**Kick-off: electric combi oven on a wheeled stand**

Hotel and canteen kitchens want a large combi oven (hot air, steam or both) for narrow cooking aisles. Their complaint is the open door: it blocks the aisle and burns people while pans are moved. We plan 800 ovens a year, each with its stand.

**Capacity**
- Seven GN 2/1 pans (650 x 530 mm, 65 mm deep), 15 kg each. The highest may sit at most 1,500 mm above the floor.
- Up to 250 °C, with at least 17 kW of heating.

**Room**
- The bay is 1,500 mm wide, with the door open or shut.
- Depth with the door shut: at most 1,200 mm. Height under the extraction hood: at most 1,700 mm, stand included.
- With the door put away, nothing may stand more than 300 mm in front of the housing.
- Oven and stand together: at most 270 kg. Staff roll them out, empty, to clean behind.
- The stand also stores 20 kg of detergent canisters.

**Door**
- It is opened about 100 times a day, by one hand, with no more than 50 N for any movement.
- The first movement must hold it ajar by no more than 20 mm, so that steam escapes before it swings free.
- Opening it must stop heat, fan and water without relying on the controller.
- Somebody will push the open door past its end with 200 N at the handle. It must survive that.

**Connections, as found in the kitchens**
- Three phases of 240 V behind a 60 A breaker.
- Cold water, G3/4, 1.5 to 6 bar.
- An open floor funnel for waste water. Our drain pipes need a bore of at least 40 mm, because of fat.

**Environment**
- Wet floors, steam, grease and daily washing with alkaline detergent, inside and out.

Processes and suppliers are open.

The designer's answer:

**Where the door goes**

The aisle decides the layout, so I start with the door. Pans 530 mm wide need a mouth of about 560 mm. The fan space beside it and a latch bring the leaf to 845 mm. On plain hinges that leaf stands some 900 mm into the aisle, against the 300 mm allowed. Two half leaves of 420 mm still miss, and need a seal where they meet. A lifting door has to rise about 590 mm to clear the mouth, which puts its top near 2,040 mm, above the hood limit of 1,700 mm. A leaf folded right round to the side wall sweeps some 900 mm out beside the oven, which a 1,500 mm bay doesn't allow, and ends with its hot pane outward.

So the door swings 90° and is then pushed back along the right wall, hot side inward. It hangs on a carriage with 675 mm of travel. The free edge is 898 mm from the hinge axis, and the axis starts 29 mm ahead of the housing, so 29 + 898 − 675 = 252 mm stays in front.

**Fan beside the pans, not behind them**

A fan behind the pans adds its 125 mm space, 39 mm to the motor flange and a 170 mm motor to a 740 mm chamber. With 111 mm of door and handle that makes 1,185 mm, leaving 15 mm for rear panel and cooling air. I put fan, motor and electrics on the left, where the bay has width to spare. The housing becomes 1,120 mm wide and 930 mm deep.

For steam I reject a boiler, which is one more vessel to descale. A valve feeds water into a cup on the fan hub, which flings it over the heaters. Boiling 0.4 l/min takes 0.4/60 kg/s x 2.6 MJ/kg = 17 kW. Three ring heaters of 6 kW give 18 kW.

**Chamber**

The liner is 1.2 mm 304 stainless sheet with 8 mm coves. It is welded to the front frame and free at the back, because 740 mm of steel grows about 3 mm over 230 K. The floor falls 12 mm to the drain. That dished shape needs a press tool; the roof with its two walls is folded.

The racks have seven channel runners a side at a pitch of 68 mm, with 535 mm between webs. A pan pushed hard to one side still rests on 8 mm at the other. The left rack hangs on long pegs across the fan space. Pushed fully back, seven pans of 15 kg bring 515 N to that rack, of which the rear upright takes 285/500, or 294 N; 294 N x 142 mm = 42 Nm, or 104 MPa if one 16 mm spigot takes it all. The thin wall can't hold that moment, so the spigots run through it into 30 mm square posts behind.

**Carrying a door that hangs in front of its rollers**

The door weighs about 25 kg, and when open its centre is 527 mm ahead of the front roller. The working rollers are 148 mm apart: the front one on top of the rail, the rear one beneath. The rear one takes 245 N x 527/148 = 870 N, the front one 1.1 kN plus the carriage's weight. Two keeper rollers stand off by 0.5 mm so that they don't fight the working pair. All are steel, 44 mm across, on sealed 6000 bearings, which suit 100 openings a day better than plain wheels.

The lower rail is a stainless steel bar with grooved raceways. An upper track under the lid guides two horizontal rollers and keeps the carriage from falling outward. The carriage is a 2 mm folded box, 192 mm long and 687 mm high.

The hinge axis lies 53 mm outside the side wall. The open door's inner pane then passes 35 mm from the wall, 14 mm clear of the rail. The 16 mm journals run in plastic bushes, so no grease is needed near food. A push of 200 N at the handle, 834 mm from the axis, meets a stop heel 25 mm from it: 6.7 kN, or 3.3 kN a hinge. On a bush 16 mm across and 8 mm long that is 26 MPa.

A 40 N magnet holds the carriage forward while the door swings. At the rear, door and carriage (about 30 kg) at 0.5 m/s bring 3.75 J, so a rubber buffer meets the moulded stop.

**Letting the steam out first**

The catch has two heads, 15 mm apart. The latch overlaps the first by 7 mm and the second by 14 mm. Turning the handle 12° moves the latch tip 52 x sin 12° = 11 mm, which frees the first head only, and the door stands ajar. At 25° it is free. A plunger switch in the frame opens as the door leaves it. Wired through the control board, it breaks the coil circuit of the contactor that feeds heaters and fan; valves and pumps are to be fed through the same switch. The heater relay depends on its own small fan to stay cool, so a thermal switch on its heat sink cuts the contactor's coil too.

The hollow silicone gasket is 14 mm high and squeezed by 3 mm. The door has three toughened panes, with slots in the shell for air to rise between them. The inner pane unclips for cleaning.

**Water under the floor**

Box feet lift the base 166 mm off the stand. In that height hangs a condenser, where a nozzle quenches spent steam. A pipe dipping 50 mm into its sump shuts steam off from the outlet, which discharges over the building's funnel. The drip tray's pipe enters the sump as deep. Feet of 100 mm would leave a water seal of only 25 mm at the outlet, and room for a tray pipe of 10 mm bore. The stand's legs lose the difference, which leaves 393 mm above the shelf for canisters.

**Making and buying**

At 800 a year most pieces are laser cut, folded and welded, with an inside bend radius of one thickness and holes kept clear of bends. Legs, feet and straight pipes are sawn stock tube. The louvred left panel is punched. The rail is milled from stainless bar. The track is folded, with a plate welded to each end for its screws. Aluminium extrusions would cost less, but strong alkali attacks them. Handle, rear stop and rail cap are moulded in glass-filled nylon, with draft and even walls. Rollers, journals and catch are turned.

I buy the motor, heaters, glass, valve, switchgear, touchscreen, bearings, buffers and castors.

**Order of assembly**

Feet, condenser and drip tray are welded to the base. The liner, front frame and right panel follow, with wool round the liner. Heaters go in through the mouth, the partition with its control board from the rear and the other electrics onto it from the left, then motor, fan wheel, baffle and racks. Track, rail, front stop, carriage and rear stop come next, then rear and left panels. The door is hung and set, the lid closes the top, and the oven is lifted onto its stand.

**Check against the brief**

- Seven GN 2/1 pans: met. The highest rim rests at 1,335 mm of the 1,500 mm allowed, and pans 65 mm deep fit the 68 mm pitch. Strength at 15 kg a level is to be load tested at 250 °C, where 304 yields at about 118 MPa.
- Heating: met at nominal power, 18 kW for the 17 kW asked. The usual tolerance of −10 % would leave 16.2 kW, so the rings must be ordered within −5 % and +4 %. Supply: met. The rings take 18 kW / (1.73 x 240 V) = 43 A, and the two phases that also feed the motor carry about 46 A. Where a continuous load may take only 80 % of the breaker's rating, the limit is 48 A, which rings of 6.4 kW would just miss, at about 49 A. The current is to be measured.
- 250 °C: to be tested. The shaft seal is rated to 260 °C and the glazing tape to 250 °C, so there is little or no margin if they reach chamber heat.
- Bay width: met, about 1,360 of 1,500 mm with the door swung fully out and a castor pedal turned out on the other side.
- Depth: met, 1,073 of 1,200 mm from handle to cable conduit. Height: met, 1,508 of 1,700 mm.
- Door put away: met, 252 of 300 mm in front.
- Burns: still open. The last 82 mm of the put-away door's hot pane stand ahead of the housing, facing the cook. That strip needs a guard, which isn't in the model yet.
- Mass: estimated at 245 kg against the 270 kg allowed, to be weighed, or 255 kg with the 10 l of water that stay in the sump and the tray's pipe. Empty, even two castors would carry 128 kg each. Wet kitchen floors are seldom level, so two may have to carry the loaded oven as well: at 380 kg, 190 kg each. The pans and the open door lie 202 mm and some 625 mm to the right of the castors' middle. That adds (105 kg x 202 mm + 25 kg x 625 mm) / 1,074 mm = 34 kg to one castor, 224 kg in all. Castors for 150 kg would be overloaded by 74 kg, so these are rated for 250 kg, on M16 stems with leg inserts to match.
- Canisters: the shelf is meant for 25 kg; to be tested.
- Hand force: to be tested. Breaking the magnet's hold takes about 45 N, the narrowest margin here. The catch draws in only 1.5 mm of the gasket's 3 mm, so the cook must push the door shut, with an estimated 35 N.
- Venting: missed if the handle is turned fully at once, as nothing stops it at 12°. After a part turn the door stands 16 mm ajar at its edge. A stop must end the turn at 12° until the door is ajar and the handle let back.
- Cut-off on opening: to be tested. The switch's leads pass through the control board, so its copper, not its processor, must carry the circuit. The fan's brake must work with its feed cut.
- 200 N past the end: to be tested, as is life at 100 openings a day. The bushes must be rated for their 26 MPa, and the stop is steel on steel.
- Daily washing: to be tested. Rail and track are of stainless steel, at a higher price, as aluminium would not last.
- Water connection: met, a G3/4 inlet; flow at 1.5 bar is to be tested, and the valve must be rated for 6 bar.
- Drain bore: met in the straight pipes, 47 mm for the chamber's drain and the outlet against 40 mm. The drip tray's pipe has 43 mm, which leaves 3 mm for flattening in its bend, to be gauged. Missed below the chamber's drain, which ends only 25 mm above the condenser's floor: the pipe must end higher and the floor lie lower, to open 40 mm for fat. Under the dip pipe the gap is 54.5 mm, and a capped cleanout reaches the sump. Both water seals have the 50 mm usual in drains.

The sliding door leaves a hazard open. Nothing locks the carriage while the door swings: a shove above about 45 N overcomes the magnet, and the door then meets a plastic pad. A bolt that only the fully swung door withdraws must hold the carriage, or fingers get caught.

The model that follows has neither the handle's stop nor the carriage's bolt. Release waits for both, as well as for the hot pane's guard and the 40 mm gap below the chamber's drain. The mechanisms of stop and bolt have still to be worked out:

1. The handle's stop, which the door must free once it is ajar and the handle is let back.
2. The carriage's bolt, which the door must draw at the end of its swing, with no more than 50 N at the handle.

design.py (build123d, millimetres) builds the pieces and their assembly, and ends with product, the parts list, where each made piece names the folder of its shop programs. Part 1 of 4:

FILE: design.py
"""Electric combi oven with a slide-back door, on a wheeled stand."""
from math import cos, radians, sin, tan
from build123d import *

# Datum: x = 0 is the housing's front face, y = 0 its right wall. The one-off panels are drawn from this datum.
LINER_T, SKIN, FRAME_T, STRAP_T, PLATE_T, HINGE_T, HEAVY_T = 1.2, 1.5, 2, 3, 6, 8, 10  # stock thicknesses
CLEAR, PILOT, CLINCH_HOLE = 4.8, 3.3, 8.7  # holes for 4.2 tapping screws and for M6 clinch nuts
DRAFT = 1

# Housing
DEPTH, WIDTH, BASE_Z, ROOF_Z = 930, 1120, 772, 1460
SEAM_X, SEAM_GAP, PANEL_TOP = 910, 0.5, 1433
LID_SKIRT, LID_EAVE = 18, 18
REAR_PLAY = 1  # the rear panel's left flange stands off the base and post
BASE_SIDE, BASE_END, FLANGE, POST_LEG, POST_TOP = 75, 40, 25, 32, 1397
BEAM_X, BEAM_W, BEAM_INSET, BEAM_TOP = (110, 735), 40, 16, 834
LOUVRE_L, LOUVRE_W, LOUVRE_H, LOUVRE_PITCH, LOUVRE_COUNT, LOUVRE_Z = 100, 12, 7, (120, 22), (4, 6), 1330
FOOT_X, FOOT_L, FOOT_W, FOOT_INSET, SOLE = (130, 748), 150, 100, 5, 3
COLUMN_Y, COLUMN_LIP, PARTITION_Y = 850, 22, 870
SCREEN_AT, SCREEN_W, SCREEN_H = (-62, 985, 1230), 130, 215  # 9 inches
CONDUIT_AT, CONDUIT_SLOPE, CONDUIT_D, CONDUIT_L, CONDUIT_PITCH = (811, 200, 745), 48, 28.5, 190, 5

# Stand
STAND_Z, STAND_X, SKIRT, LIP, LIP_L, SKIRT_X = 606, (-4, 825), 42, 18, 24, 43
LEG, LEG_X, LEG_INSET, TUBE = 40, (42, 802), 3, 30
SHELF_Z, SHELF_EDGE = 181, 20
WHEEL_D, WHEEL_W, CASTOR_H, TRAIL, INSERT_T = 125, 40, 155, 40, 2
SWIVELS = (127, -90, -60, -90)

# Slide
RAIL_Z, RAIL_H, RAIL_W, RAIL_X, RAIL_WALL, RACE_T, GROOVE = 832, 25, 21, (2, 906), 2.5, 3, 2
RAIL_FIRST, RAIL_PITCH, RAIL_HOLES, ACCESS_D, CAP_L, CAP_SCREW, CAP_POCKET = 38, 167, 6, 14, 21, 12, 23
ROLLER_D, ROLLER_W, ROLLER_R, ROLLER_Y = 44, 14, 1.5, -11
KEEPER_PLAY = 0.5  # the first roller over the rail and the last under it carry the door; the other two stand off
BEARING_BORE, BEARING_D, BEARING_W, COLLAR, SLEEVE_D = 10, 26, 8, 9, 20  # bearing 6000
OVER_X, UNDER_X, TRACK_ROLLER_X = (22, 130), (22, 170), (34, 142)
TRACK_Y, TRACK_Z, TRACK_T, TRACK_PLAY, TRACK_END, TONGUE_Z = 3, 1407, 3, 0.6, 10, 1434.5
STOP_X, STOP_Z, STOP_L, STOP_W, STOP_H, STOP_HOLE, STOP_FLOOR = 855, 969, 72, 29, 32, 36, 4
DOG_X, STOP_BAR, STOP_BAR_L, STOP_BAR_HOLES, DOG_L = 140, 20, 70, (30, 58), 20  # the front stop and the dog that meets it
BUFFER_D, BUFFER_L, BUFFER_Y, BUFFER_STUD, BUFFER_SET, BUFFER_TAP, MAGNET_H = 20, 20, -12, 18, 6, 16, 6
REAR_STUD, DOG_TAP, STOP_PASS = 10, 12, 4  # the dog's own buffer meets the rear stop, whose nose runs into the carriage
INNER_PAD_X, INNER_PAD_Z, INNER_PAD_T, INNER_PAD_HOLES, PAD_GAP, PAD_SINK = (-15, 80), 1399, 20, (38, 62), 2, 1
CARRIAGE_X, CARRIAGE_Y, CARRIAGE_Z = (-8, 184), (-58, -24), (769, 1456)
GUIDE_X, GUIDE_W, GUIDE_Y, GUIDE_Z, GUIDE_SLOPE = 4, 53, (-101, -33), (1435, 1480), 20
PAD_Z, PAD_PITCH, PAD_T = 1446, 29, 10

# Door
DOOR_X, DOOR_W, DOOR_Z, DOOR_LIP, DOOR_PLAY = (-62, -18), 845, (771, 1449), 20, 0.2
SWING, OVERSWING = 90, 1  # the stop lies a little past the line of the rail, so that the door always reaches that line
HINGE_X, HINGE_Y, BRACKET_W, BRACKET_END, JOURNAL_D, JOURNAL_HEAD = -29, -53, 28, 52, 16, 20
HEEL, HINGE_SLOT, SPINDLE_D = 6, 4, 12  # the bevel that ends the swing; the upper hinge is set in slots
BRACKET_SCREW_X, BRACKET_SCREW_Y, BLOCK_T, HINGE_KEY = (2, 42), -48, 12, 20
HINGE_BUSH_D, BUSH_D, BUSH_L, BUSH_FLANGE = 18, 14, 9, 1  # flanged bushes 16 x 18 x 9 and 12 x 14 x 9, bore E10
WINDOW_W, WINDOW_H, PANE_LAP, PANE_T, TAPE_T, SPACER_T = 510, 430, 20, 5, 1, 15
INNER_W, INNER_H, CUSHION_T, PANE_KNUCKLE, PANE_GRIP, PANE_HINGE_L, PANE_HINGE_PITCH, CLIP_L = 630, 550, 2, 8, 18, 60, 400, 42
SPINDLE_Y, SPINDLE_Z, HANDLE_TURN, HANDLE_L, HANDLE_H, HANDLE_PINS = 781, 1130, 25, 150, 48, (10, 24)
LATCH_X, LATCH_T, LATCH_W, CATCH_DROP, LATCH_TAIL, PIN_D, PIN_L, BOSS_D = -27, 6, 24, 52, 45, 6, 34, 30
FORK_DROP, FORK_ENDS, END_PLAY = 26, (-45, 30), 0.8
CATCH_NECK, CATCH_HEAD, CATCH_CONE, CATCH_COLLAR, CATCH_STEM, CATCH_RELIEF = 10, 24, 14, 6, 18, 7.7
VENT_HEAD, VENT_GAP, VENT_TURN, VENT_SWING = 38, 15, 12, 1  # the catch's second head holds the door ajar after the first turn of the handle
CATCH_LAND, CATCH_RAMP, HOOK_AT, HOOK_D, HOOK_W = 16, 1.5, 19.5, 4.5, 3
GRIP_W, GRIP_H, HANDLE_BORE, HANDLE_DEEP, SPRING_D, SPRING_L = 32, 16, 12.1, 40, 10, 60
GASKET_W, GASKET_H, GASKET_WALL, GASKET_BARB, CHANNEL, CHANNEL_T = 16, 14, 1, 1, 10, 1  # the inner pane squeezes it by 3

ROOM_X, ROOM_Y, ROOM_Z = 740, (55, 755), (845, 1372)
MOUTH_Y, MOUTH_Z, WOOL = (80, 640), (855, 1362), 25
COVE, FLOOR_RIM, FLOOR_EDGE, FLOOR_FALL, SUMP, SIEVE_D, SIEVE_SEAT = 8, 14, 14, 12, 110, 80, 3
PAN_L, PAN_W, LEVELS, LEVEL_PITCH, LEVEL_Z, SHELF_LEVELS = 650, 530, 7, 68, 925, (1, 3, 5)  # GN 2/1, EN 631
RACK_X, BAFFLE_Y, BAFFLE_Z, UPRIGHT_W, PAN_PLAY = (130, 630), 630, (880, 1340), 32, 5
RUNNER_L, RUNNER_H, RUNNER_REACH, RUNNER_LEAD = 560, 18, 13, 30  # 509 stay clear for a pan's body
PEG_D, PEG_NECK, PEG_HEAD, PEG_SPIGOT, KEYHOLE = 20, 10, 3, 2.5, 16
PEG_PLATE_D, POST_PIN, POST_L = 80, 16, 480
FAN_X, FAN_Z, FAN_D, FAN_EYE, FAN_BACK, BLADE_H, BLADES = 370, 1108, 340, 230, 20, 65, 12
BLADE_W, BLADE_TAB, COLLAR_L, COLLAR_GAP, COLLAR_NOTCH, SEAL_NECK = 51, 20, 30, 8, (-12, 4, 24), 14
SHAFT_D, HUB_BORE, HUB_D, HUB_FROM, HUB_L, KEY_W, KEY_TOP, CUP, CUP_H = 22, 16, 32, 10, 40, 5, 10.3, 64, 36
MOTOR_Y, MOTOR_BOLTS, MOTOR_FLANGE, MOTOR_SPIGOT, BRIDGE_W, BRIDGE_H, SEAL_D, SEAL_W = 794, 130, 10, 60, 180, 516, 35, 7
HEATERS = ((190, 22), (210, 32), (230, 42))  # ring radius, angle of the two legs
GLAND_D, GLAND_TAIL, WATER_R, WATER_D, WATER_BEND, WATER_REACH, WATER_TIP = 14, 40, 300, 8, 16, 110, 36
SOCKET_H, QUIVER_AT, QUIVER_D, QUIVER_L = 10, (50, 1050), 12, 100
PIPE_D, STUB_Z, DRAIN_AT, EXHAUST_AT, INLET_AT = 50, 1508, (400, 350), (250, 830), (FAN_X, 648)
TRAP_X, TRAP_Y, TRAP_Z, TRAP_DIP, OUTLET_Y, OUTLET_Z = (210, 667), (110, 940), 612, 668, 450, 742
TRAP_STEP_X, TRAP_SLOPE_Z, DIP_X, DRAIN_END = 560, (746, 728), 615, 762
CLEAN_Y, CLEAN_Z, CLEAN_L, CAP_DEEP, QUENCH_AT = 600, 644, 190, 20, ((420, 918), (610, 918))  # quench nozzle, drain sensor
TRAY_X, TRAY_Y, TRAY_Z, TRAY_H = (-64, 30), (62, 680), 738, 20
TRAY_DRAIN, TRAY_PIPE_D, TRAY_PIPE_R, TRAY_PIPE_Z = (0, 360), 45, 68, 646
INLET_TOP, DAMPER_SOCKET, DAMPER_AXIS, LANCE_D, LANCE_END, LANCE_STUDS = 1420, 15, 25, 25, 1193, 80

UNITS = {  # on the partition: x, z, width, height, depth, terminals in a row
    "Mains terminals": (850, 920, 70, 50, 45, 3), "Contactor": (850, 1070, 90, 110, 110, 4),
    "Power relay": (720, 1070, 100, 110, 120, 6), "Fuse holder": (750, 920, 36, 70, 60, 2), "Motor fuses": (690, 920, 36, 70, 60, 2),
    "Limiter": (850, 1230, 45, 45, 40, 2), "Power supply": (720, 1340, 97, 129, 30, 2),
    "Detergent pump": (80, 960, 60, 90, 70, 2), "Rinse pump": (180, 960, 60, 90, 70, 2)}
LUG, LUG_T = 14, 4
BOARD_AT, BOARD_L, BOARD_W, BOARD_T, BOARD_INSET, STANDOFF = (160, 1330), 170, 80, 1.6, 5, 8
PLUG_PITCH, PLUG_INSET, POLE_PITCH = 14, 7, 5.08
OUTPUTS = ("24 V in", "Power relay", "Damper", "Lamp", "Contactor", "Steam valve", "Quench valve", "Wash valve", "Detergent pump", "Rinse pump")
INPUTS = ("Cooling fan", "Screen power", "Screen data", "Motor speed", "Motor direction", "Door switch", "Sensor", "Core probe", "Drain sensor")
COOLER_AT, COOLER, COOLER_H, COOLER_PITCH = (400, 1020), 120, 38, 105
VALVE_AT, VALVE, EARTH_AT, SUCTION_AT = (590, 1050), (110, 40, 50, 3), (830, 1040), (190, 990)
SMALL_GROMMET, LARGE_GROMMET, PIPE_GROMMET = (14, 20, 22, 2.5), (32, 40, 48, 2.2), (PIPE_D - 1.5, 64, 74, 2.5)  # bore, hole, flange and its thickness
ROOF_GROMMETS = [(x, PARTITION_Y - FRAME_T, ROOM_Z[1] + 45) for x in (310, 480)]  # wires, hoses

# Washers: bore, diameter, thickness
LOCK_WASHER, FOOT_WASHER, FAN_WASHER, CATCH_WASHER = (6.1, 11.8, 1.6), (10.2, 18.1, 2.2), (8.4, 24, 2), (10.5, 30, 2.5)

# Sizes and places that follow from those above
X, Y, Z = Vector(1, 0, 0), Vector(0, 1, 0), Vector(0, 0, 1)
SIDES = {"front": -X, "rear": X, "right": -Y, "left": Y, "bottom": -Z, "top": Z}
UP = (Align.CENTER, Align.CENTER, Align.MIN)
LEG_Y = (LEG_INSET + LEG / 2, WIDTH - LEG_INSET - LEG / 2)
LEGS = [(x, y) for y in LEG_Y for x in LEG_X]
FEET = [(x, y) for y in (FOOT_INSET + FOOT_W / 2, WIDTH - FOOT_INSET - FOOT_W / 2) for x in FOOT_X]
FLOOR_Z, LINER_Z, EAVE_Z = BASE_Z + FRAME_T, ROOM_Z[0] - LINER_T, ROOF_Z - SKIN
MOUTH = (sum(MOUTH_Y) / 2, sum(MOUTH_Z) / 2)
RAIL_SCREWS = [(RAIL_FIRST + i * RAIL_PITCH, 0, RAIL_Z) for i in range(RAIL_HOLES)]
ROLLER_RISE = RAIL_H / 2 - GROOVE + ROLLER_D / 2
TRACK_W = ROLLER_D + TRACK_PLAY + 2 * TRACK_T
TRACK_ROLLER_Y = TRACK_Y + TRACK_W - TRACK_T - ROLLER_D / 2
RAIL_AXLES = [(x, CARRIAGE_Y[1], RAIL_Z + side * (ROLLER_RISE + play))
              for x, side, play in zip(OVER_X + UNDER_X, (1, 1, -1, -1), (0, KEEPER_PLAY, KEEPER_PLAY, 0))]
TRACK_AXLES = [(x, TRACK_ROLLER_Y, TONGUE_Z) for x in TRACK_ROLLER_X]
TRACK_PORTS = [(y, TRACK_Z - TRACK_T) for y in (TRACK_Y + 10, TRACK_Y + TRACK_W - 10)]
STOP_SCREW = (STOP_X + STOP_HOLE, 0, STOP_Z)
BUFFER_X = DOG_X - MAGNET_H - BUFFER_L
STOP_BAR_SCREWS = [(BUFFER_X - BUFFER_SET - d, 0, STOP_Z) for d in STOP_BAR_HOLES]
INNER_PAD_Y = HINGE_Y + DOOR_X[1] - HINGE_X + PAD_GAP
INNER_PAD_SCREWS = [(x, 0, INNER_PAD_Z) for x in INNER_PAD_HOLES]
DOG_Y, DOG_END = CARRIAGE_Y[1] + STOP_BAR / 2, DOG_X + DOG_L
TRAVEL = STOP_X - (DOG_Y + BUFFER_D / 2) * tan(radians(DRAFT)) - DOG_END - BUFFER_L
BRACKET_Z = (CARRIAGE_Z[0] - BLOCK_T - HINGE_T, CARRIAGE_Z[1] + PLATE_T)
UPPER_BLOCK_Z = BRACKET_Z[1] - BLOCK_T
KEY_X = sum(BRACKET_SCREW_X) / 2 - HINGE_X
BRACKET_HOLES = [(x - HINGE_X, BRACKET_SCREW_Y - HINGE_Y, 0) for x in BRACKET_SCREW_X]
JOURNAL_COLLAR = DOOR_Z[0] - HEAVY_T - BRACKET_Z[0] - HINGE_T - BUSH_FLANGE
PAD_SCREWS = [(GUIDE_X + (GUIDE_W + s * PAD_PITCH) / 2, GUIDE_Y[0], PAD_Z) for s in (-1, 1)]
PANE_AXIS = (DOOR_X[1] + CUSHION_T + PANE_T / 2, MOUTH[0] - INNER_W / 2 - PANE_KNUCKLE)
PANE_HINGE_Z = [MOUTH[1] + s * PANE_HINGE_PITCH / 2 for s in (-1, 1)]
CATCH_AT = (0, SPINDLE_Y + (LATCH_W + CATCH_NECK) / 2, SPINDLE_Z - CATCH_DROP)
CATCH_SEAT = -LATCH_X - CATCH_WASHER[2]
DOOR_SWITCH_AT = (0, DOOR_W - 25, DOOR_Z[1] - 25)  # in the coolest corner of the frame
SPRING_AT = Vector(DOOR_X[0] + SKIN + HOOK_AT, SPINDLE_Y - PIN_D / 2, SPINDLE_Z + LATCH_TAIL)
SPRING_POST = (-SPRING_L - PIN_D, LATCH_TAIL, 0)
PEG_Z = [LEVEL_Z + k * LEVEL_PITCH for k in (0.75, LEVELS - 1.25)]
RACK_Y = (BAFFLE_Y - PAN_W - PAN_PLAY - 2 * (STRAP_T + SKIN), BAFFLE_Y)
RACK_REACH, BAFFLE_REACH = RACK_Y[0] - ROOM_Y[0] - STRAP_T, ROOM_Y[1] - BAFFLE_Y - SKIN
PEGS = [(x, z) for x in RACK_X for z in PEG_Z]
WALL = Plane((FAN_X, ROOM_Y[1], FAN_Z), x_dir=X, z_dir=-Y)  # the fan wall, seen from the chamber
HEATER_LEGS = [(r * cos(radians(a)), s * r * sin(radians(a))) for r, a in HEATERS for s in (1, -1)]
SENSOR_ON_WALL, BULB_ON_WALL, WATER_ON_WALL = (310, 90), (215, -140), (WATER_R, 0)
WALL_GLANDS = [WALL.from_local_coords(p) for p in (*HEATER_LEGS, SENSOR_ON_WALL, BULB_ON_WALL, WATER_ON_WALL)]
ROOF_GLANDS = [Vector(x, y, ROOM_Z[1]) for x, y in ((110, MOUTH[0]), (FAN_X, MOUTH[0]), (QUIVER_AT[0], ROOM_Y[0] + 30))]  # lamp, wash nozzle, core probe's cable
SOCKETS = [(WALL_GLANDS[7] + Y * LINER_T, Y)] + [(Vector(*p, FLOOR_Z), Z) for p in QUENCH_AT]  # limiter's bulb, quench nozzle, drain sensor
SEATS = [(p + way * SOCKET_H, way) for p, way in SOCKETS]
QUIVER = Vector(QUIVER_AT[0], ROOM_Y[0] + QUIVER_D / 2, QUIVER_AT[1])
LANCE_NUTS = [(INLET_AT[0] + s * LANCE_STUDS / 2, INLET_AT[1], ROOM_Z[1]) for s in (-1, 1)]
BLADE_PLACES = PolarLocations((FAN_D + FAN_EYE) / 4, BLADES).local_locations
MOTOR_SCREWS = [p.position for p in Plane((FAN_X, MOTOR_Y, FAN_Z), x_dir=X, z_dir=Y) * PolarLocations(MOTOR_BOLTS / 2, 4, 45)]
BOARD = Plane((BOARD_AT[0], PARTITION_Y + STANDOFF, BOARD_AT[1]), x_dir=-X, z_dir=Y)
BOARD_HOLES = [(sx * (BOARD_L / 2 - BOARD_INSET), sy * (BOARD_W / 2 - BOARD_INSET)) for sx in (-1, 1) for sy in (-1, 1)] + [(15, 0)]
PLUGS = {name: ((i - (len(row) - 1) / 2) * PLUG_PITCH, side * (BOARD_W / 2 - PLUG_INSET))
         for row, side in ((OUTPUTS, -1), (INPUTS, 1)) for i, name in enumerate(row)}
COOLER_SCREWS = [(COOLER_AT[0] + sx * COOLER_PITCH / 2, COOLER_AT[1] + sy * COOLER_PITCH / 2, FLOOR_Z) for sx in (-1, 1) for sy in (-1, 1)]
CONDUIT_WAY = Vector(cos(radians(CONDUIT_SLOPE)), 0, -sin(radians(CONDUIT_SLOPE)))

# Tapping screws, by the point under the head
POST_SCREW_Z, POST_SCREW, LID_SCREW_Z = (900, 1344), 25, ROOF_Z - 11.5
LEFT_SCREWS = [(x, WIDTH, z) for x in (15, DEPTH - SKIN - POST_SCREW) for z in POST_SCREW_Z] + [(x, WIDTH, 800) for x in (300, 620)]
REAR_SCREWS = [(DEPTH, y, z) for y in (SKIN + POST_SCREW, PARTITION_Y + 14, WIDTH - SKIN - POST_SCREW) for z in POST_SCREW_Z] + [(DEPTH, y, 795) for y in (300, 820)]
LID_REAR_SCREWS = [(DEPTH + SKIN, y, LID_SCREW_Z) for y in (300, 820)]
LID_LEFT_SCREWS = [(x, WIDTH + SKIN, LID_SCREW_Z) for x in (200, 730)]
LID_TOP_SCREWS = [(15, y, ROOF_Z) for y in (200, 760)]
COLUMN_SCREWS = [(SKIN, y, z) for y in (COLUMN_Y + 12, WIDTH - 13) for z in (950, 1290)]
PARTITION_SCREWS = [(SKIN + FRAME_T, PARTITION_Y + 14, z) for z in POST_SCREW_Z]
BEAM_SCREWS = [(x + BEAM_W / 2, PARTITION_Y + 14, BEAM_TOP + FRAME_T) for x in BEAM_X]
DOOR_SCREWS = [[(DOOR_X[1] - 12, y, z) for y in (250, 700)] for z in DOOR_Z]
UNIT_SCREWS = [(x, PARTITION_Y + LUG_T, z + s * (h + LUG) / 2) for x, z, w, h, *_ in UNITS.values() for s in (-1, 1)]
VALVE_SCREWS = [(VALVE_AT[0], VALVE_AT[1] + s * (VALVE[1] + LUG) / 2, FLOOR_Z + LUG_T) for s in (-1, 1)]


# ---- Features that many pieces share

def facing(point, way):
    """The place of a piece that stands on a point and points its z along way."""
    return Plane(point, z_dir=way).location


def block(lo, hi, mode=Mode.ADD):
    with Locations(lo):
        Box(*(Vector(hi) - Vector(lo)), align=Align.MIN, mode=mode)


def rod(start, way, d, length, mode=Mode.ADD):
    with Locations(facing(start, way)):
        Cylinder(d / 2, length, align=UP, mode=mode)


def holes(points, way, d, reach=9):
    with Locations(*[facing(p, way) for p in points]):
        Cylinder(d / 2, 2 * reach, mode=Mode.SUBTRACT)


def window(plane, w, h, r, reach=3):
    with BuildSketch(plane) as opening:
        RectangleRounded(w, h, r)
    extrude(opening.sketch, reach, both=True, mode=Mode.SUBTRACT)


def grille(plane, d, slot, bar):
    """Parallel slots inside a circle."""
    with BuildSketch(plane) as slots:
        with GridLocations(slot + bar, 1, int(d / (slot + bar)) - 1, 1):
            Rectangle(slot, d)
        Circle(d / 2, mode=Mode.INTERSECT)
    extrude(slots.sketch, 3, both=True, mode=Mode.SUBTRACT)

def folded(plane, points, t, length):
    """A strip folded along a centre line, with an inside radius of one thickness."""
    with BuildPart() as strip:
        with BuildSketch(plane):
            with BuildLine():
                FilletPolyline(*points, radius=1.5 * t)
            trace(line_width=t)
        extrude(amount=length, dir=plane.z_dir)
    return strip.part

def pan(lo, hi, t, web, relief=None, **flanges):
    """A sheet on one side of the box lo..hi, with flanges (depth, or depth and lip) folded along other sides."""
    middle, size, up = (Vector(lo) + Vector(hi)) / 2, Vector(hi) - Vector(lo), -SIDES[web]
    folds = [SIDES[side] for side in flanges]

    def reach(way, short=0):
        return abs(size.dot(way)) / 2 - (short if way in folds else 0)

    floor = Plane(middle - up * reach(up), x_dir=folds[0], z_dir=up)
    with BuildPart() as sheet:
        with BuildSketch(floor):
            with Locations((-reach(-floor.x_dir, 2 * t), -reach(-floor.y_dir, 2 * t))):
                Rectangle(*[reach(way, 2 * t) + reach(-way, 2 * t) for way in (floor.x_dir, floor.y_dir)], align=Align.MIN)
        extrude(amount=t)
        for out, legs in zip(folds, flanges.values()):
            depth, lip = legs if isinstance(legs, tuple) else (legs, 0)
            along = out.cross(up)
            edge = Plane(floor.origin + out * reach(out), x_dir=out, z_dir=along)
            line = [(-3 * t, t / 2), (-t / 2, t / 2)] + ([(-t / 2, depth - t / 2), (-lip, depth - t / 2)] if lip else [(-t / 2, depth)])
            start, end = -reach(-along, relief or 2 * t), reach(along, relief or 2 * t)
            add(folded(edge.offset(start), line, t, end - start))
            if not relief:  # the flanges run on to meet at the corners
                start, end = -reach(-along, t + 0.2), reach(along, t + 0.2)
                with Locations(edge * Pos(-t, 2 * t, start)):
                    Box(t, depth - (4 if lip else 2) * t, end - start, align=Align.MIN)
    return sheet.part


def turned(*profile):
    """A solid of revolution about z, from (diameter, z) corners."""
    with BuildPart() as part:
        with BuildSketch(Plane.XZ):
            Polygon(*[(d / 2, z) for d, z in profile], align=None)
        revolve(axis=Axis.Z)
    return part.part


def round_tube(d, wall, length):
    with BuildPart() as tube:
        with BuildSketch():
            Circle(d / 2)
            Circle(d / 2 - wall, mode=Mode.SUBTRACT)
        extrude(amount=length)
    return tube.part


def box_tube(w, h, wall, length):
    with BuildPart() as tube:
        with BuildSketch():
            RectangleRounded(w, h, 2 * wall)
            RectangleRounded(w - 2 * wall, h - 2 * wall, wall, mode=Mode.SUBTRACT)
        extrude(amount=length)
    return tube.part


# ---- Stand

def make_stand_top():
    front, rear = STAND_X
    with BuildPart() as top:
        add(pan((front, 0, STAND_Z - SKIRT), (rear, WIDTH, STAND_Z), SKIN, "top", front=LIP, rear=SKIRT, right=SKIRT, left=SKIRT))
        with BuildSketch(Plane.XZ):  # the skirts taper to the front lip
            Polygon((front, STAND_Z - SKIRT), (SKIRT_X, STAND_Z - SKIRT), (front + LIP_L, STAND_Z - LIP), (front, STAND_Z - LIP), align=None)
        extrude(amount=-WIDTH, mode=Mode.SUBTRACT)
        holes([(x, y, STAND_Z) for x, y in FEET], Z, 12)
    return top.part


def make_leg():
    return box_tube(LEG, LEG, SKIN, STAND_Z - SKIN - CASTOR_H - INSERT_T)


def make_cross_tube():
    return box_tube(TUBE, TUBE, SKIN, LEG_Y[1] - LEG_Y[0] - LEG)


def make_side_tube():
    return box_tube(TUBE, TUBE, SKIN, LEG_X[1] - LEG_X[0] - LEG)


def make_stand_shelf():
    lo, hi = (LEG_X[0] - LEG / 2, LEG_INSET, SHELF_Z - SHELF_EDGE), (LEG_X[1] + LEG / 2, WIDTH - LEG_INSET, SHELF_Z)
    with BuildPart() as shelf:
        add(pan(lo, hi, SKIN, "top", relief=LEG, front=SHELF_EDGE, rear=SHELF_EDGE, right=SHELF_EDGE, left=SHELF_EDGE))
        with Locations(*[(x, y, SHELF_Z) for x, y in LEGS]):
            Box(LEG, LEG, SHELF_EDGE, mode=Mode.SUBTRACT)
    return shelf.part


# ---- Housing

def make_foot():
    return box_tube(FOOT_L, FOOT_W, FRAME_T, BASE_Z - STAND_Z - SOLE)


def make_foot_plate():  # closes the foot and takes the stand's bolt
    with BuildPart() as plate:
        with BuildSketch():
            RectangleRounded(FOOT_L - 2 * FRAME_T - 0.1, FOOT_W - 2 * FRAME_T - 0.1, FRAME_T)
            Circle(10 / 2, mode=Mode.SUBTRACT)
        extrude(amount=HEAVY_T)
    return plate.part


def make_base():
    with BuildPart() as base:
        add(pan((SKIN, SKIN, BASE_Z), (DEPTH - SKIN, WIDTH - SKIN, BASE_Z + BASE_SIDE), FRAME_T, "bottom",
                front=BASE_END, rear=BASE_END, right=BASE_SIDE, left=BASE_SIDE))
        holes(RAIL_SCREWS, Y, CLINCH_HOLE)
        holes(LEFT_SCREWS, Y, PILOT)
        holes(REAR_SCREWS, X, PILOT)
        holes([(*EXHAUST_AT, BASE_Z)], Z, PIPE_D + 0.3)
        holes([(*DRAIN_AT, BASE_Z)], Z, PIPE_GROMMET[1])
        holes([(*p, BASE_Z) for p in QUENCH_AT], Z, GLAND_D + 0.5)
        holes([(*CONDUIT_AT[:2], BASE_Z)], Z, 32.5)
        holes([(*VALVE_AT, BASE_Z)], Z, 28)
        holes([(*SUCTION_AT, BASE_Z)], Z, SMALL_GROMMET[1])
        holes([(*EARTH_AT, BASE_Z)], Z, 6)
        holes(VALVE_SCREWS + COOLER_SCREWS, Z, PILOT)
        grille(Plane((*COOLER_AT, BASE_Z)), COOLER - 4, 6, 3)
    return base.part


def make_base_beam():  # the liner's back stands on the rear one, and slides there as it grows
    height = BEAM_TOP - FLOOR_Z
    with BuildPart() as beam:
        add(pan((0, BEAM_INSET, 0), (BEAM_W, WIDTH - BEAM_INSET, height), SKIN, "front", bottom=BEAM_W, top=BEAM_W))
        holes([(BEAM_W / 2, BEAM_SCREWS[0][1], height)], Z, PILOT)
    return beam.part


def make_front_frame():
    with BuildPart() as frame:
        add(pan((0, SKIN, BASE_Z), (FLANGE, WIDTH - SKIN, EAVE_Z), SKIN, "front", right=FLANGE, left=FLANGE, top=FLANGE))
        for y in (SKIN, WIDTH - 3 * SKIN):  # the side flanges start above the base
            block((0, y, BASE_Z), (FLANGE, y + 2 * SKIN, BASE_Z + BASE_SIDE + 1), Mode.SUBTRACT)
        block((0, SKIN, POST_TOP), (FLANGE, 3 * SKIN, EAVE_Z), Mode.SUBTRACT)
        window(Plane((0, *MOUTH), x_dir=Y, z_dir=X), *[b - a + 2 * (CHANNEL - CHANNEL_T - GASKET_BARB) for a, b in (MOUTH_Y, MOUTH_Z)], 0.5)
        holes([CATCH_AT], X, 11)
        holes([DOOR_SWITCH_AT], X, GLAND_D + 0.5)
        holes([(0, *SCREEN_AT[1:])], X, SMALL_GROMMET[1])
        holes(COLUMN_SCREWS + [(0, *port) for port in TRACK_PORTS], X, CLEAR)
        holes(PARTITION_SCREWS, X, PILOT)
        holes(LEFT_SCREWS, Y, PILOT)
        holes(LID_TOP_SCREWS, Z, PILOT)
    return frame.part


def make_corner_post():
    foot = BASE_Z + BASE_SIDE
    with BuildPart() as post:
        add(pan((-POST_LEG, 0, 0), (0, POST_LEG, POST_TOP - foot), FRAME_T, "rear", right=POST_LEG))
        holes([(0, POST_SCREW, z - foot) for z in POST_SCREW_Z], X, PILOT)
        holes([(-POST_SCREW, 0, z - foot) for z in POST_SCREW_Z], Y, PILOT)
    return post.part


def make_right_panel():
    with BuildPart() as panel:
        block((0, 0, BASE_Z), (SEAM_X - SEAM_GAP, SKIN, PANEL_TOP))
        holes(RAIL_SCREWS, Y, 7)
        holes([STOP_SCREW, *INNER_PAD_SCREWS], Y, CLINCH_HOLE)
        holes(STOP_BAR_SCREWS, Y, 7)
    return panel.part


def louvre_places():
    return (Plane((DEPTH / 2, WIDTH, LOUVRE_Z), x_dir=-X, z_dir=Y) * GridLocations(*LOUVRE_PITCH, *LOUVRE_COUNT).local_locations)


def make_left_panel():  # cooling air leaves by louvres that open downward
    with BuildPart() as hood:
        with BuildSketch():
            Rectangle(LOUVRE_L, LOUVRE_W)
        extrude(amount=-SKIN)
        with BuildSketch(Plane.XZ.offset(LOUVRE_W / 2)):
            Trapezoid(LOUVRE_L, LOUVRE_H, 45, align=(Align.CENTER, Align.MIN))
        extrude(amount=-LOUVRE_W)
        split(bisect_by=Plane((0, LOUVRE_W / 2, 0), z_dir=(0, -LOUVRE_H, -LOUVRE_W)))
    with BuildPart() as panel:
        block((0, WIDTH - SKIN, BASE_Z), (SEAM_X - SEAM_GAP, WIDTH, EAVE_Z - 2))
        add([place * hood.part for place in louvre_places()])
        add([place * Pos(0, 0, -SKIN) * hood.part for place in louvre_places()], mode=Mode.SUBTRACT)
        holes(LEFT_SCREWS, Y, CLEAR)
        holes(LID_LEFT_SCREWS, Y, PILOT)
    return panel.part


def make_rear_panel():
    strip, left = DEPTH - SEAM_X, WIDTH + REAR_PLAY
    with BuildPart() as panel:
        add(pan((SEAM_X, 0, BASE_Z), (DEPTH, left, EAVE_Z), SKIN, "rear", right=strip, left=strip, top=strip))
        block((SEAM_X, 0, PANEL_TOP), (DEPTH, 2 * SKIN, EAVE_Z), Mode.SUBTRACT)
        block((SEAM_X, left - 2 * SKIN, ROOF_Z - LID_SKIRT - REAR_PLAY), (DEPTH, left, EAVE_Z), Mode.SUBTRACT)  # clears the lid's skirt
        holes(REAR_SCREWS + [(DEPTH, *port) for port in TRACK_PORTS], X, CLEAR)
        holes(LID_REAR_SCREWS, X, PILOT)
    return panel.part


def make_lid():
    with BuildPart() as lid:
        add(pan((0, -LID_EAVE, ROOF_Z - LID_SKIRT), (DEPTH + SKIN, WIDTH + SKIN, ROOF_Z), SKIN, "top", rear=LID_SKIRT, right=LID_SKIRT, left=LID_SKIRT))
        holes([(*EXHAUST_AT, ROOF_Z), (*INLET_AT, ROOF_Z)], Z, PIPE_GROMMET[1])
        for points, way in ((LID_REAR_SCREWS, X), (LID_LEFT_SCREWS, Y), (LID_TOP_SCREWS, Z)):
            holes(points, way, CLEAR)
    return lid.part


def make_control_column():
    depth = -DOOR_X[0]
    with BuildPart() as column:
        add(pan((DOOR_X[0], COLUMN_Y, DOOR_Z[0]), (0, WIDTH, DOOR_Z[1]), SKIN, "front",
                bottom=depth, top=depth, right=(depth, COLUMN_LIP), left=(depth, COLUMN_LIP)))
        window(Plane(SCREEN_AT, x_dir=Y, z_dir=X), SCREEN_W + 2, SCREEN_H + 2, 4)
        holes(COLUMN_SCREWS, X, PILOT)
    return column.part


def make_partition():  # carries the electrics
    with BuildPart() as wall:
        add(pan((SKIN, PARTITION_Y - FRAME_T, BEAM_TOP), (DEPTH - SKIN, PARTITION_Y + FLANGE, DOOR_Z[1]), FRAME_T, "right",
                front=FLANGE, rear=FLANGE, bottom=FLANGE, top=FLANGE))
        window(Plane((FAN_X + 85, PARTITION_Y, FAN_Z), x_dir=X, z_dir=Y), 390, 360, 20)
        holes(ROOF_GROMMETS, Y, LARGE_GROMMET[1])
        holes(UNIT_SCREWS, Y, PILOT)
        holes([BOARD.from_local_coords((*p, -STANDOFF)) for p in BOARD_HOLES], Y, 4.2)
        holes(PARTITION_SCREWS, X, CLEAR)
        holes(BEAM_SCREWS, Z, CLEAR)
        holes(REAR_SCREWS, X, PILOT)
    return wall.part


def make_condenser():  # spent steam is quenched here; the floor falls to a narrow sump, in which alone water stands
    front, rear, floor = TRAP_X[0] + SKIN / 2, TRAP_X[1] - SKIN / 2, TRAP_Z + SKIN / 2
    line = [(front, BASE_Z), (front, TRAP_SLOPE_Z[0]), (TRAP_STEP_X, TRAP_SLOPE_Z[1]), (TRAP_STEP_X, floor), (rear, floor), (rear, BASE_Z)]
    with BuildPart() as box:
        add(folded(Plane.XZ.offset(-TRAP_Y[1]), line, SKIN, TRAP_Y[1] - TRAP_Y[0]))
        holes([(rear, OUTLET_Y, OUTLET_Z), (rear, CLEAN_Y, CLEAN_Z)], X, PIPE_D + 0.3)
        holes([(TRAP_STEP_X, TRAY_DRAIN[1], TRAY_PIPE_Z)], X, TRAY_PIPE_D + 0.2)
    return box.part


def make_drip_tray():
    with BuildPart() as tray:
        add(pan((TRAY_X[0], TRAY_Y[0], TRAY_Z), (TRAY_X[1], TRAY_Y[1], BASE_Z), SKIN, "bottom", front=TRAY_H, rear=(BASE_Z - TRAY_Z, -18)))
        holes([(*TRAY_DRAIN, TRAY_Z)], Z, TRAY_PIPE_D + 0.2)
    return tray.part


def trough_end(w, h):
    """Closes the end of a folded trough with a watertight seam."""
    with BuildPart() as end:
        Box(w, h, SKIN, align=Align.MIN)
        fillet(end.edges().filter_by(Axis.Z).group_by(Axis.Y)[0], 2 * SKIN)
    return end.part


def make_condenser_end():
    return trough_end(TRAP_X[1] - TRAP_X[0], BASE_Z - TRAP_Z)


def mitred_pipe(length):
    """Its axis runs from a mitre at z = 0, whose long side lies toward -x."""
    with BuildPart() as pipe:
        add(Pos(0, 0, -PIPE_D) * round_tube(PIPE_D, SKIN, length + PIPE_D))
        split(bisect_by=Plane((0, 0, 0), z_dir=(-1, 0, 1)))
    return pipe.part


def make_dip_pipe():  # turns the outlet down into the sump's water, which shuts the steam off from it
    return mitred_pipe(OUTLET_Z - TRAP_DIP)


def make_cleanout_pipe():  # under its cap the sump is emptied and rodded
    return round_tube(PIPE_D, SKIN, CLEAN_L)


def make_tray_end():
    return trough_end(TRAY_X[1] - TRAY_X[0], TRAY_H)


def bent_tube(d, radius, *points):
    """A tube with a wall of 1 along a line of corners."""
    with BuildPart() as pipe:
        with BuildLine():
            FilletPolyline(*points, radius=radius)
        with BuildSketch(Plane(points[0], z_dir=Vector(points[1]) - Vector(points[0]))):
            Circle(d / 2)
            Circle(d / 2 - 1, mode=Mode.SUBTRACT)
        sweep()
    return pipe.part


def make_tray_pipe():  # from the tray's floor to below the sump's water
    drop = TRAY_PIPE_Z - TRAY_Z - SKIN
    return bent_tube(TRAY_PIPE_D, TRAY_PIPE_R, (0, 0, 0), (0, 0, drop), (TRAP_STEP_X + 5 - TRAY_DRAIN[0], 0, drop))


def make_drain_pipe():
    return round_tube(PIPE_D, SKIN, ROOM_Z[0] - FLOOR_FALL - SIEVE_SEAT - DRAIN_END)


def make_outlet_pipe():  # DN 50; it discharges over the building's funnel and trap
    return mitred_pipe(DEPTH - 5 - DIP_X)


def make_exhaust_pipe():
    return round_tube(PIPE_D, SKIN, STUB_Z - BASE_Z)


def make_inlet_pipe():
    return round_tube(PIPE_D, SKIN, INLET_TOP - SKIN - ROOM_Z[1])


def make_air_lance():  # leads dry air from the damper into the fan's suction; two nuts in the chamber free it
    return round_tube(LANCE_D, 1, ROOM_Z[1] - LANCE_END)


def make_lance_flange():  # covers the inlet pipe from below
    with BuildPart() as flange:
        with BuildSketch():
            RectangleRounded(LANCE_STUDS + 24, PIPE_D + 12, 12)
            Circle(LANCE_D / 2 + 0.1, mode=Mode.SUBTRACT)
            with GridLocations(LANCE_STUDS, 1, 2, 1):
                Circle(4, mode=Mode.SUBTRACT)
        extrude(amount=FRAME_T)
    return flange.part


# ---- Chamber

def room(grow, front=SKIN, rear=ROOM_X):
    """The chamber with its coved edges, larger by grow."""
    with BuildPart() as space:
        block((front, ROOM_Y[0] - grow, ROOM_Z[0] - grow), (rear, ROOM_Y[1] + grow, ROOM_Z[1] + grow))
        fillet(space.edges().filter_by(Axis.X), COVE + grow)
    return space.part


def dished_room(grow, *ends):
    """The same, with the floor's fall to the drain and the seat of the grating."""
    top, low = ROOM_Z[0] - grow, ROOM_Z[0] - grow - FLOOR_FALL
    with BuildPart() as space:
        with BuildSketch(Plane((ROOM_X / 2, sum(ROOM_Y) / 2, top))):
            Rectangle(ROOM_X - 2 * FLOOR_EDGE, ROOM_Y[1] - ROOM_Y[0] - 2 * FLOOR_EDGE)
        with BuildSketch(Plane((*DRAIN_AT, low))):
            Rectangle(SUMP, SUMP)
        loft(ruled=True)
        with Locations((*DRAIN_AT, low - SIEVE_SEAT)):
            Cone(SIEVE_D / 2 + 1 + grow / 4, SIEVE_D / 2 + 1 + grow / 4 + 2 * SIEVE_SEAT, SIEVE_SEAT, align=UP)
        add(room(grow, *ends))
    return space.part


def make_liner_floor():
    with BuildPart() as floor:
        add(dished_room(LINER_T))
        add(dished_room(0), mode=Mode.SUBTRACT)
        split(bisect_by=Plane.XY.offset(ROOM_Z[0] + FLOOR_RIM), keep=Keep.BOTTOM)
        holes([(*DRAIN_AT, LINER_Z - FLOOR_FALL)], Z, PIPE_D + 0.3)
    return floor.part


def make_liner_roof():  # roof and both side walls
    with BuildPart() as liner:
        add(room(LINER_T))
        add(room(0), mode=Mode.SUBTRACT)
        split(bisect_by=Plane.XY.offset(ROOM_Z[0] + FLOOR_RIM))
        holes(WALL_GLANDS, Y, GLAND_D + 0.5)
        holes(ROOF_GLANDS, Z, GLAND_D + 0.5)
        holes([WALL.origin], Y, SHAFT_D + 4)
        holes([(x, ROOM_Y[1], z) for x, z in PEGS], Y, POST_PIN + 0.5)
        holes([(*INLET_AT, ROOM_Z[1])], Z, PIPE_D + 0.3)
    return liner.part


def make_liner_back():  # its seam is filled and ground to R3, which is not drawn
    with BuildPart() as back:
        block((ROOM_X, ROOM_Y[0] - LINER_T, BEAM_TOP), (ROOM_X + LINER_T, ROOM_Y[1] + LINER_T, ROOM_Z[1] + LINER_T))
    return back.part


def make_grating():  # lies loose, below the floor's level
    with BuildPart() as grating:
        Cylinder(SIEVE_D / 2, LINER_T, align=UP)
        grille(Plane.XY, PIPE_D + 6, 6, 2)
    return grating.part


def make_motor_bridge():
    wall = ROOM_Y[1] + LINER_T
    with BuildPart() as bridge:
        add(pan((FAN_X - BRIDGE_W / 2, wall, FAN_Z - BRIDGE_H / 2), (FAN_X + BRIDGE_W / 2, MOTOR_Y, FAN_Z + BRIDGE_H / 2), STRAP_T, "left",
                front=MOTOR_Y - wall, rear=MOTOR_Y - wall))
        holes([(FAN_X, MOTOR_Y, FAN_Z)], Y, MOTOR_SPIGOT + 0.3)
        holes(MOTOR_SCREWS, Y, CLINCH_HOLE)
    return bridge.part

def make_seal_housing():  # its thin neck keeps the seal off the hot wall
    bore, neck, head, end = SHAFT_D + 4, SHAFT_D + 8, SEAL_D + 7, 2 * SEAL_NECK
    return turned((bore, 0), (neck, 0), (neck, SEAL_NECK), (head - 1, SEAL_NECK), (head, SEAL_NECK + 0.5), (head, end - 0.5), (head - 1, end),
                  (SEAL_D + 1, end), (SEAL_D, end - 1), (SEAL_D, end - 1 - SEAL_W), (bore, end - 1 - SEAL_W))


def make_peg_post():  # stands behind the fan wall and takes the moment of the long pegs
    with BuildPart() as post:
        add(box_tube(TUBE, TUBE, SKIN, POST_L))
        holes([(0, 0, z - FAN_Z + POST_L / 2) for z in PEG_Z], Y, POST_PIN + 0.2, TUBE)
    return post.part


def make_probe_quiver():  # holds the core probe between uses
    return round_tube(QUIVER_D, 1, QUIVER_L)


def make_peg_plate():  # spreads a peg's load over the thin wall
    return round_tube(PEG_PLATE_D, (PEG_PLATE_D - PEG_NECK - 0.2) / 2, STRAP_T)


def peg(reach, grip, spigot_d, spigot_l):
    """A post with a neck near its end, on which keyholes hang, and a spigot at its root."""
    end = reach + grip + PEG_HEAD
    return turned((0, -spigot_l), (spigot_d, -spigot_l), (spigot_d, 0), (PEG_D, 0), (PEG_D, reach), (PEG_NECK, reach),
                  (PEG_NECK, reach + grip), (PEG_D, reach + grip), (PEG_D, end - 1), (PEG_D - 2, end), (0, end))


def make_rack_peg():
    return peg(RACK_REACH, STRAP_T + 0.6, PEG_NECK, PEG_SPIGOT)


def make_baffle_peg():
    return peg(BAFFLE_REACH, STRAP_T + SKIN + 0.6, POST_PIN, LINER_T + TUBE + 2)


def keyholes(plane, points):
    with BuildSketch(plane) as cut:
        with Locations(*[(x, z - KEYHOLE) for x, z in points]):
            Circle(PEG_D / 2 + 0.75)
        with Locations(*[(x, z - KEYHOLE / 2 - 0.25) for x, z in points]):
            SlotCenterToCenter(KEYHOLE, PEG_NECK + 0.5, rotation=90)
    extrude(cut.sketch, 2 * STRAP_T, both=True, mode=Mode.SUBTRACT)


def make_baffle():  # air returns round its edges
    with BuildPart() as baffle:
        add(pan((60, BAFFLE_Y, BAFFLE_Z[0]), (ROOM_X - 50, BAFFLE_Y + 12, BAFFLE_Z[1]), SKIN, "right", front=12, rear=12))
        grille(Plane((FAN_X, BAFFLE_Y, FAN_Z), x_dir=X, z_dir=Y), FAN_EYE - 6, 10, 3)
        keyholes(Plane.XZ.offset(-BAFFLE_Y), PEGS)
    return baffle.part


def make_fan_collar():  # leads from the baffle to the fan's eye; the lance passes its gap and the water pipe its notch
    start, end, deep = COLLAR_NOTCH
    with BuildPart() as collar:
        add(round_tube(FAN_EYE + 2 * SKIN, SKIN, COLLAR_L))
        for angle, arc, height in ((90 - COLLAR_GAP, 2 * COLLAR_GAP, COLLAR_L), (start, end - start, deep)):
            Cylinder(FAN_EYE, height, arc, rotation=(0, 0, angle), align=None, mode=Mode.SUBTRACT)
    return collar.part


def make_rack_upright():
    span = (LEVELS - 1) * LEVEL_PITCH + RUNNER_H
    with BuildPart() as upright:
        with BuildSketch(Plane.XZ):
            RectangleRounded(UPRIGHT_W, span, 3, align=(Align.CENTER, Align.MIN))
        extrude(amount=-STRAP_T)
        keyholes(Plane.XZ, [(0, z - LEVEL_Z) for z in PEG_Z])
    return upright.part


def make_runner():  # a channel: it carries a pan's rim, guides it and keeps it from tipping; its top is cut back to lay the rim in
    with BuildPart() as runner:
        add(pan((-RUNNER_L / 2, 0, 0), (RUNNER_L / 2, SKIN + RUNNER_REACH, RUNNER_H), SKIN, "right", bottom=SKIN + RUNNER_REACH, top=SKIN + RUNNER_REACH))
        with Locations(*[(s * RUNNER_L / 2, 0, RUNNER_H) for s in (-1, 1)]):
            Box(2 * RUNNER_LEAD, 2 * RUNNER_H, 6 * SKIN, mode=Mode.SUBTRACT)
    return runner.part


def make_water_pipe():  # ends in the atomizer cup
    return bent_tube(WATER_D, WATER_BEND, (WATER_R, 0, 0), (WATER_R, 0, WATER_REACH), (0, 0, WATER_REACH), (0, 0, WATER_REACH - WATER_TIP))


def fan_plate(bore):
    """With a slot for each blade's tab."""
    with BuildPart() as plate:
        add(round_tube(FAN_D, (FAN_D - bore) / 2, FRAME_T))
        with Locations(BLADE_PLACES):
            Box(BLADE_TAB + 0.2, SKIN + 0.3, FRAME_T, align=UP, mode=Mode.SUBTRACT)
    return plate.part


def make_fan_disc():  # the welded wheel is balanced to G6.3 by grinding this rim
    return fan_plate(HUB_D + 0.2)


def make_fan_ring():
    return fan_plate(FAN_EYE)


def make_fan_blade():  # radial, so that the fan can reverse
    with BuildPart() as blade:
        Box(BLADE_W, BLADE_H, SKIN, align=UP)
        Box(BLADE_TAB, BLADE_H + 2 * FRAME_T, SKIN, align=UP)
    return blade.part


def make_fan_hub():
    flange = FAN_BACK - HUB_FROM
    with BuildPart() as hub:
        add(turned((HUB_BORE, 0), (47, 0), (48, 0.5), (48, flange), (HUB_D, flange), (HUB_D, HUB_L - 0.5), (HUB_D - 1, HUB_L),
                   (HUB_BORE, HUB_L)))
        block((0, -KEY_W / 2, 0), (KEY_TOP, KEY_W / 2, HUB_L), Mode.SUBTRACT)  # keyway to DIN 6885
    return hub.part


def make_atomizer_cup():  # the lips hold the water, the corner slots fling it out
    side = (CUP_H, 9)
    with BuildPart() as cup:
        add(pan((-CUP / 2, -CUP / 2, 0), (CUP / 2, CUP / 2, CUP_H), LINER_T, "bottom", relief=10, front=side, rear=side, right=side, left=side))
        holes([(0, 0, 0)], Z, 8.4)
    return cup.part


def gasket_section():
    """A hollow bead on a finned foot, which is pushed into the channel and catches behind the frame's edge; x points outward, y to the door."""
    with BuildSketch() as section:
        with Locations((0, GASKET_H / 2)):
            RectangleRounded(GASKET_W, GASKET_H, 6)
        Rectangle(GASKET_W - 3, 2, align=(Align.CENTER, Align.MIN))
        with Locations((CHANNEL / 2 - CHANNEL_T - GASKET_BARB, 0)):
            Rectangle(CHANNEL - 1, SKIN, align=Align.MAX)
        Rectangle(3, CHANNEL - 2, align=(Align.CENTER, Align.MAX))
        with Locations((0, -SKIN), (0, -6)):
            Rectangle(CHANNEL - 2 * CHANNEL_T, 1.2, align=(Align.CENTER, Align.MAX))
        with Locations((0, GASKET_H / 2)):
            RectangleRounded(GASKET_W - 2 * GASKET_WALL, GASKET_H - 2 * GASKET_WALL, 6 - GASKET_WALL, mode=Mode.SUBTRACT)
    return section.sketch


def channel_section():
    with BuildSketch() as section:
        Rectangle(CHANNEL, CHANNEL, align=(Align.CENTER, Align.MIN))
        with Locations((0, CHANNEL_T)):
            Rectangle(CHANNEL - 2 * CHANNEL_T, CHANNEL, align=(Align.CENTER, Align.MIN), mode=Mode.SUBTRACT)
    return section.sketch


def mouth_strip(section, span):
    """One side of a mitred frame round the mouth."""
    half = (span[1] - span[0] + CHANNEL) / 2
    with BuildPart() as strip:
        extrude(section, half + GASKET_W, both=True)
        for s in (-1, 1):
            split(bisect_by=Plane((0, 0, s * half), z_dir=(1, 0, -s)))
    return strip.part


def make_gasket_head():
    return mouth_strip(gasket_section(), MOUTH_Y)


def make_gasket_jamb():
    return mouth_strip(gasket_section(), MOUTH_Z)


def make_channel_head():
    return mouth_strip(channel_section(), MOUTH_Y)


def make_channel_jamb():
    return mouth_strip(channel_section(), MOUTH_Z)


# ---- Slide

def rail_section():
    """x is height, y the distance from the wall."""
    with BuildSketch() as section:
        with Locations((0, RAIL_W / 2)):
            RectangleRounded(RAIL_H, RAIL_W, 1)
        with Locations(*[(s * ROLLER_RISE, -ROLLER_Y) for s in (-1, 1)]):  # raceways
            RectangleRounded(ROLLER_D, ROLLER_W + 0.4, ROLLER_R, mode=Mode.SUBTRACT)
    return section.sketch


def make_rail():
    with BuildPart() as rail:
        extrude(rail_section(), RAIL_X[1] - RAIL_X[0])
        holes([(0, 0, x - RAIL_X[0]) for x, _, _ in RAIL_SCREWS], Y, 6.6)
        holes([(0, RAIL_W, x - RAIL_X[0]) for x, _, _ in RAIL_SCREWS], Y, ACCESS_D, RAIL_W - RAIL_WALL)
        window(Plane((0, 0, RAIL_X[1] - RAIL_X[0]), x_dir=Z, z_dir=Y), 2 * CAP_POCKET, RAIL_H - 2 * (GROOVE + RACE_T), 3, RAIL_W - RAIL_WALL)  # takes the cap's plug; milled from the wall's side
        holes([(0, RAIL_W, RAIL_X[1] - RAIL_X[0] - CAP_SCREW)], Y, CLEAR)
    return rail.part


def make_rail_cap():
    plug_w, plug_h, half = RAIL_H - 2 * (GROOVE + RACE_T) - 0.6, RAIL_W - 2 * RAIL_WALL - 0.2, RAIL_H / 2
    with BuildPart() as cap:
        with BuildSketch():  # with a small beak at its lower end
            Polygon((0, half), (0, -half), (CAP_L - 7, -half), (CAP_L - 3, -half - 5), (CAP_L, -half - 5), (CAP_L, half), align=None)
        extrude(amount=plug_h + RAIL_WALL, taper=DRAFT)
        with BuildSketch():
            with Locations((-9, 0)):
                RectangleRounded(22, plug_w, 1)
        extrude(amount=plug_h, taper=DRAFT)
        chamfer(cap.faces().sort_by(Axis.Z)[-1].edges(), 0.5)
        with BuildSketch():
            with Locations((CAP_L / 2, 0)):
                RectangleRounded(CAP_L - 5, RAIL_H - 5, 2)
        extrude(amount=plug_h, taper=DRAFT, mode=Mode.SUBTRACT)
        with BuildSketch():
            with Locations((-9, 0)):
                RectangleRounded(18, plug_w - 4, 1.5)
        extrude(amount=plug_h - RAIL_WALL, taper=DRAFT, mode=Mode.SUBTRACT)
        with BuildSketch():
            with Locations((-CAP_SCREW, 0)):
                Rectangle(2.5, plug_w - 3)
        extrude(amount=plug_h - 1, taper=-DRAFT)
        with Locations((-CAP_SCREW, 0)):
            Cone(3.6, 3.9, plug_h - 1, align=UP)  # screw boss
            Cone(1.6, 1.8, plug_h, align=UP, mode=Mode.SUBTRACT)
    return cap.part


def make_track():  # a channel, open upward; its tall back closes the gap under the lid
    half = TRACK_T / 2
    line = [(half, PANEL_TOP - TRACK_Z), (half, half), (TRACK_W - half, half), (TRACK_W - half, EAVE_Z - 3.5 - TRACK_Z)]
    return folded(Plane.XY, line, TRACK_T, DEPTH - 2 * (SKIN + FRAME_T))


def make_track_end():  # takes the track's screws; it ends level with the track's floor, so that the rollers pass
    with BuildPart() as end:
        block((2 * TRACK_T, TRACK_T - TRACK_END, 0), (TRACK_W - 2 * TRACK_T, TRACK_T, FRAME_T))
        holes([(y - TRACK_Y, z - TRACK_Z, 0) for y, z in TRACK_PORTS], Z, PILOT)
    return end.part


def make_stop():
    wall = 3
    with BuildPart() as stop:
        with BuildSketch():
            with Locations((STOP_L / 2, 0)):
                RectangleRounded(STOP_L, STOP_W, 2)
        extrude(amount=STOP_H, taper=DRAFT)
        chamfer(stop.faces().sort_by(Axis.Z)[-1].edges(), 1)
        with BuildSketch(Plane.XZ):  # bevelled nose
            Polygon((0, STOP_H - 2.5), (9, STOP_H), (0, STOP_H), align=None)
        extrude(amount=STOP_W, both=True, mode=Mode.SUBTRACT)
        with BuildSketch():  # cored from the wall's side, round a boss and a rib
            with Locations((STOP_L / 2, 0)):
                RectangleRounded(STOP_L - 2 * wall, STOP_W - 2 * wall, 1.5)
                Rectangle(STOP_L, 2, mode=Mode.SUBTRACT)
            with Locations((STOP_HOLE, 0)):
                Circle(8, mode=Mode.SUBTRACT)
        extrude(amount=STOP_H - 4, taper=DRAFT, mode=Mode.SUBTRACT)
        with Locations((STOP_HOLE, 0, STOP_FLOOR)):
            Cone(5.75, 6.25, STOP_H - STOP_FLOOR, align=UP, mode=Mode.SUBTRACT)
        holes([(STOP_HOLE, 0, 0)], Z, 6.6)
    return stop.part
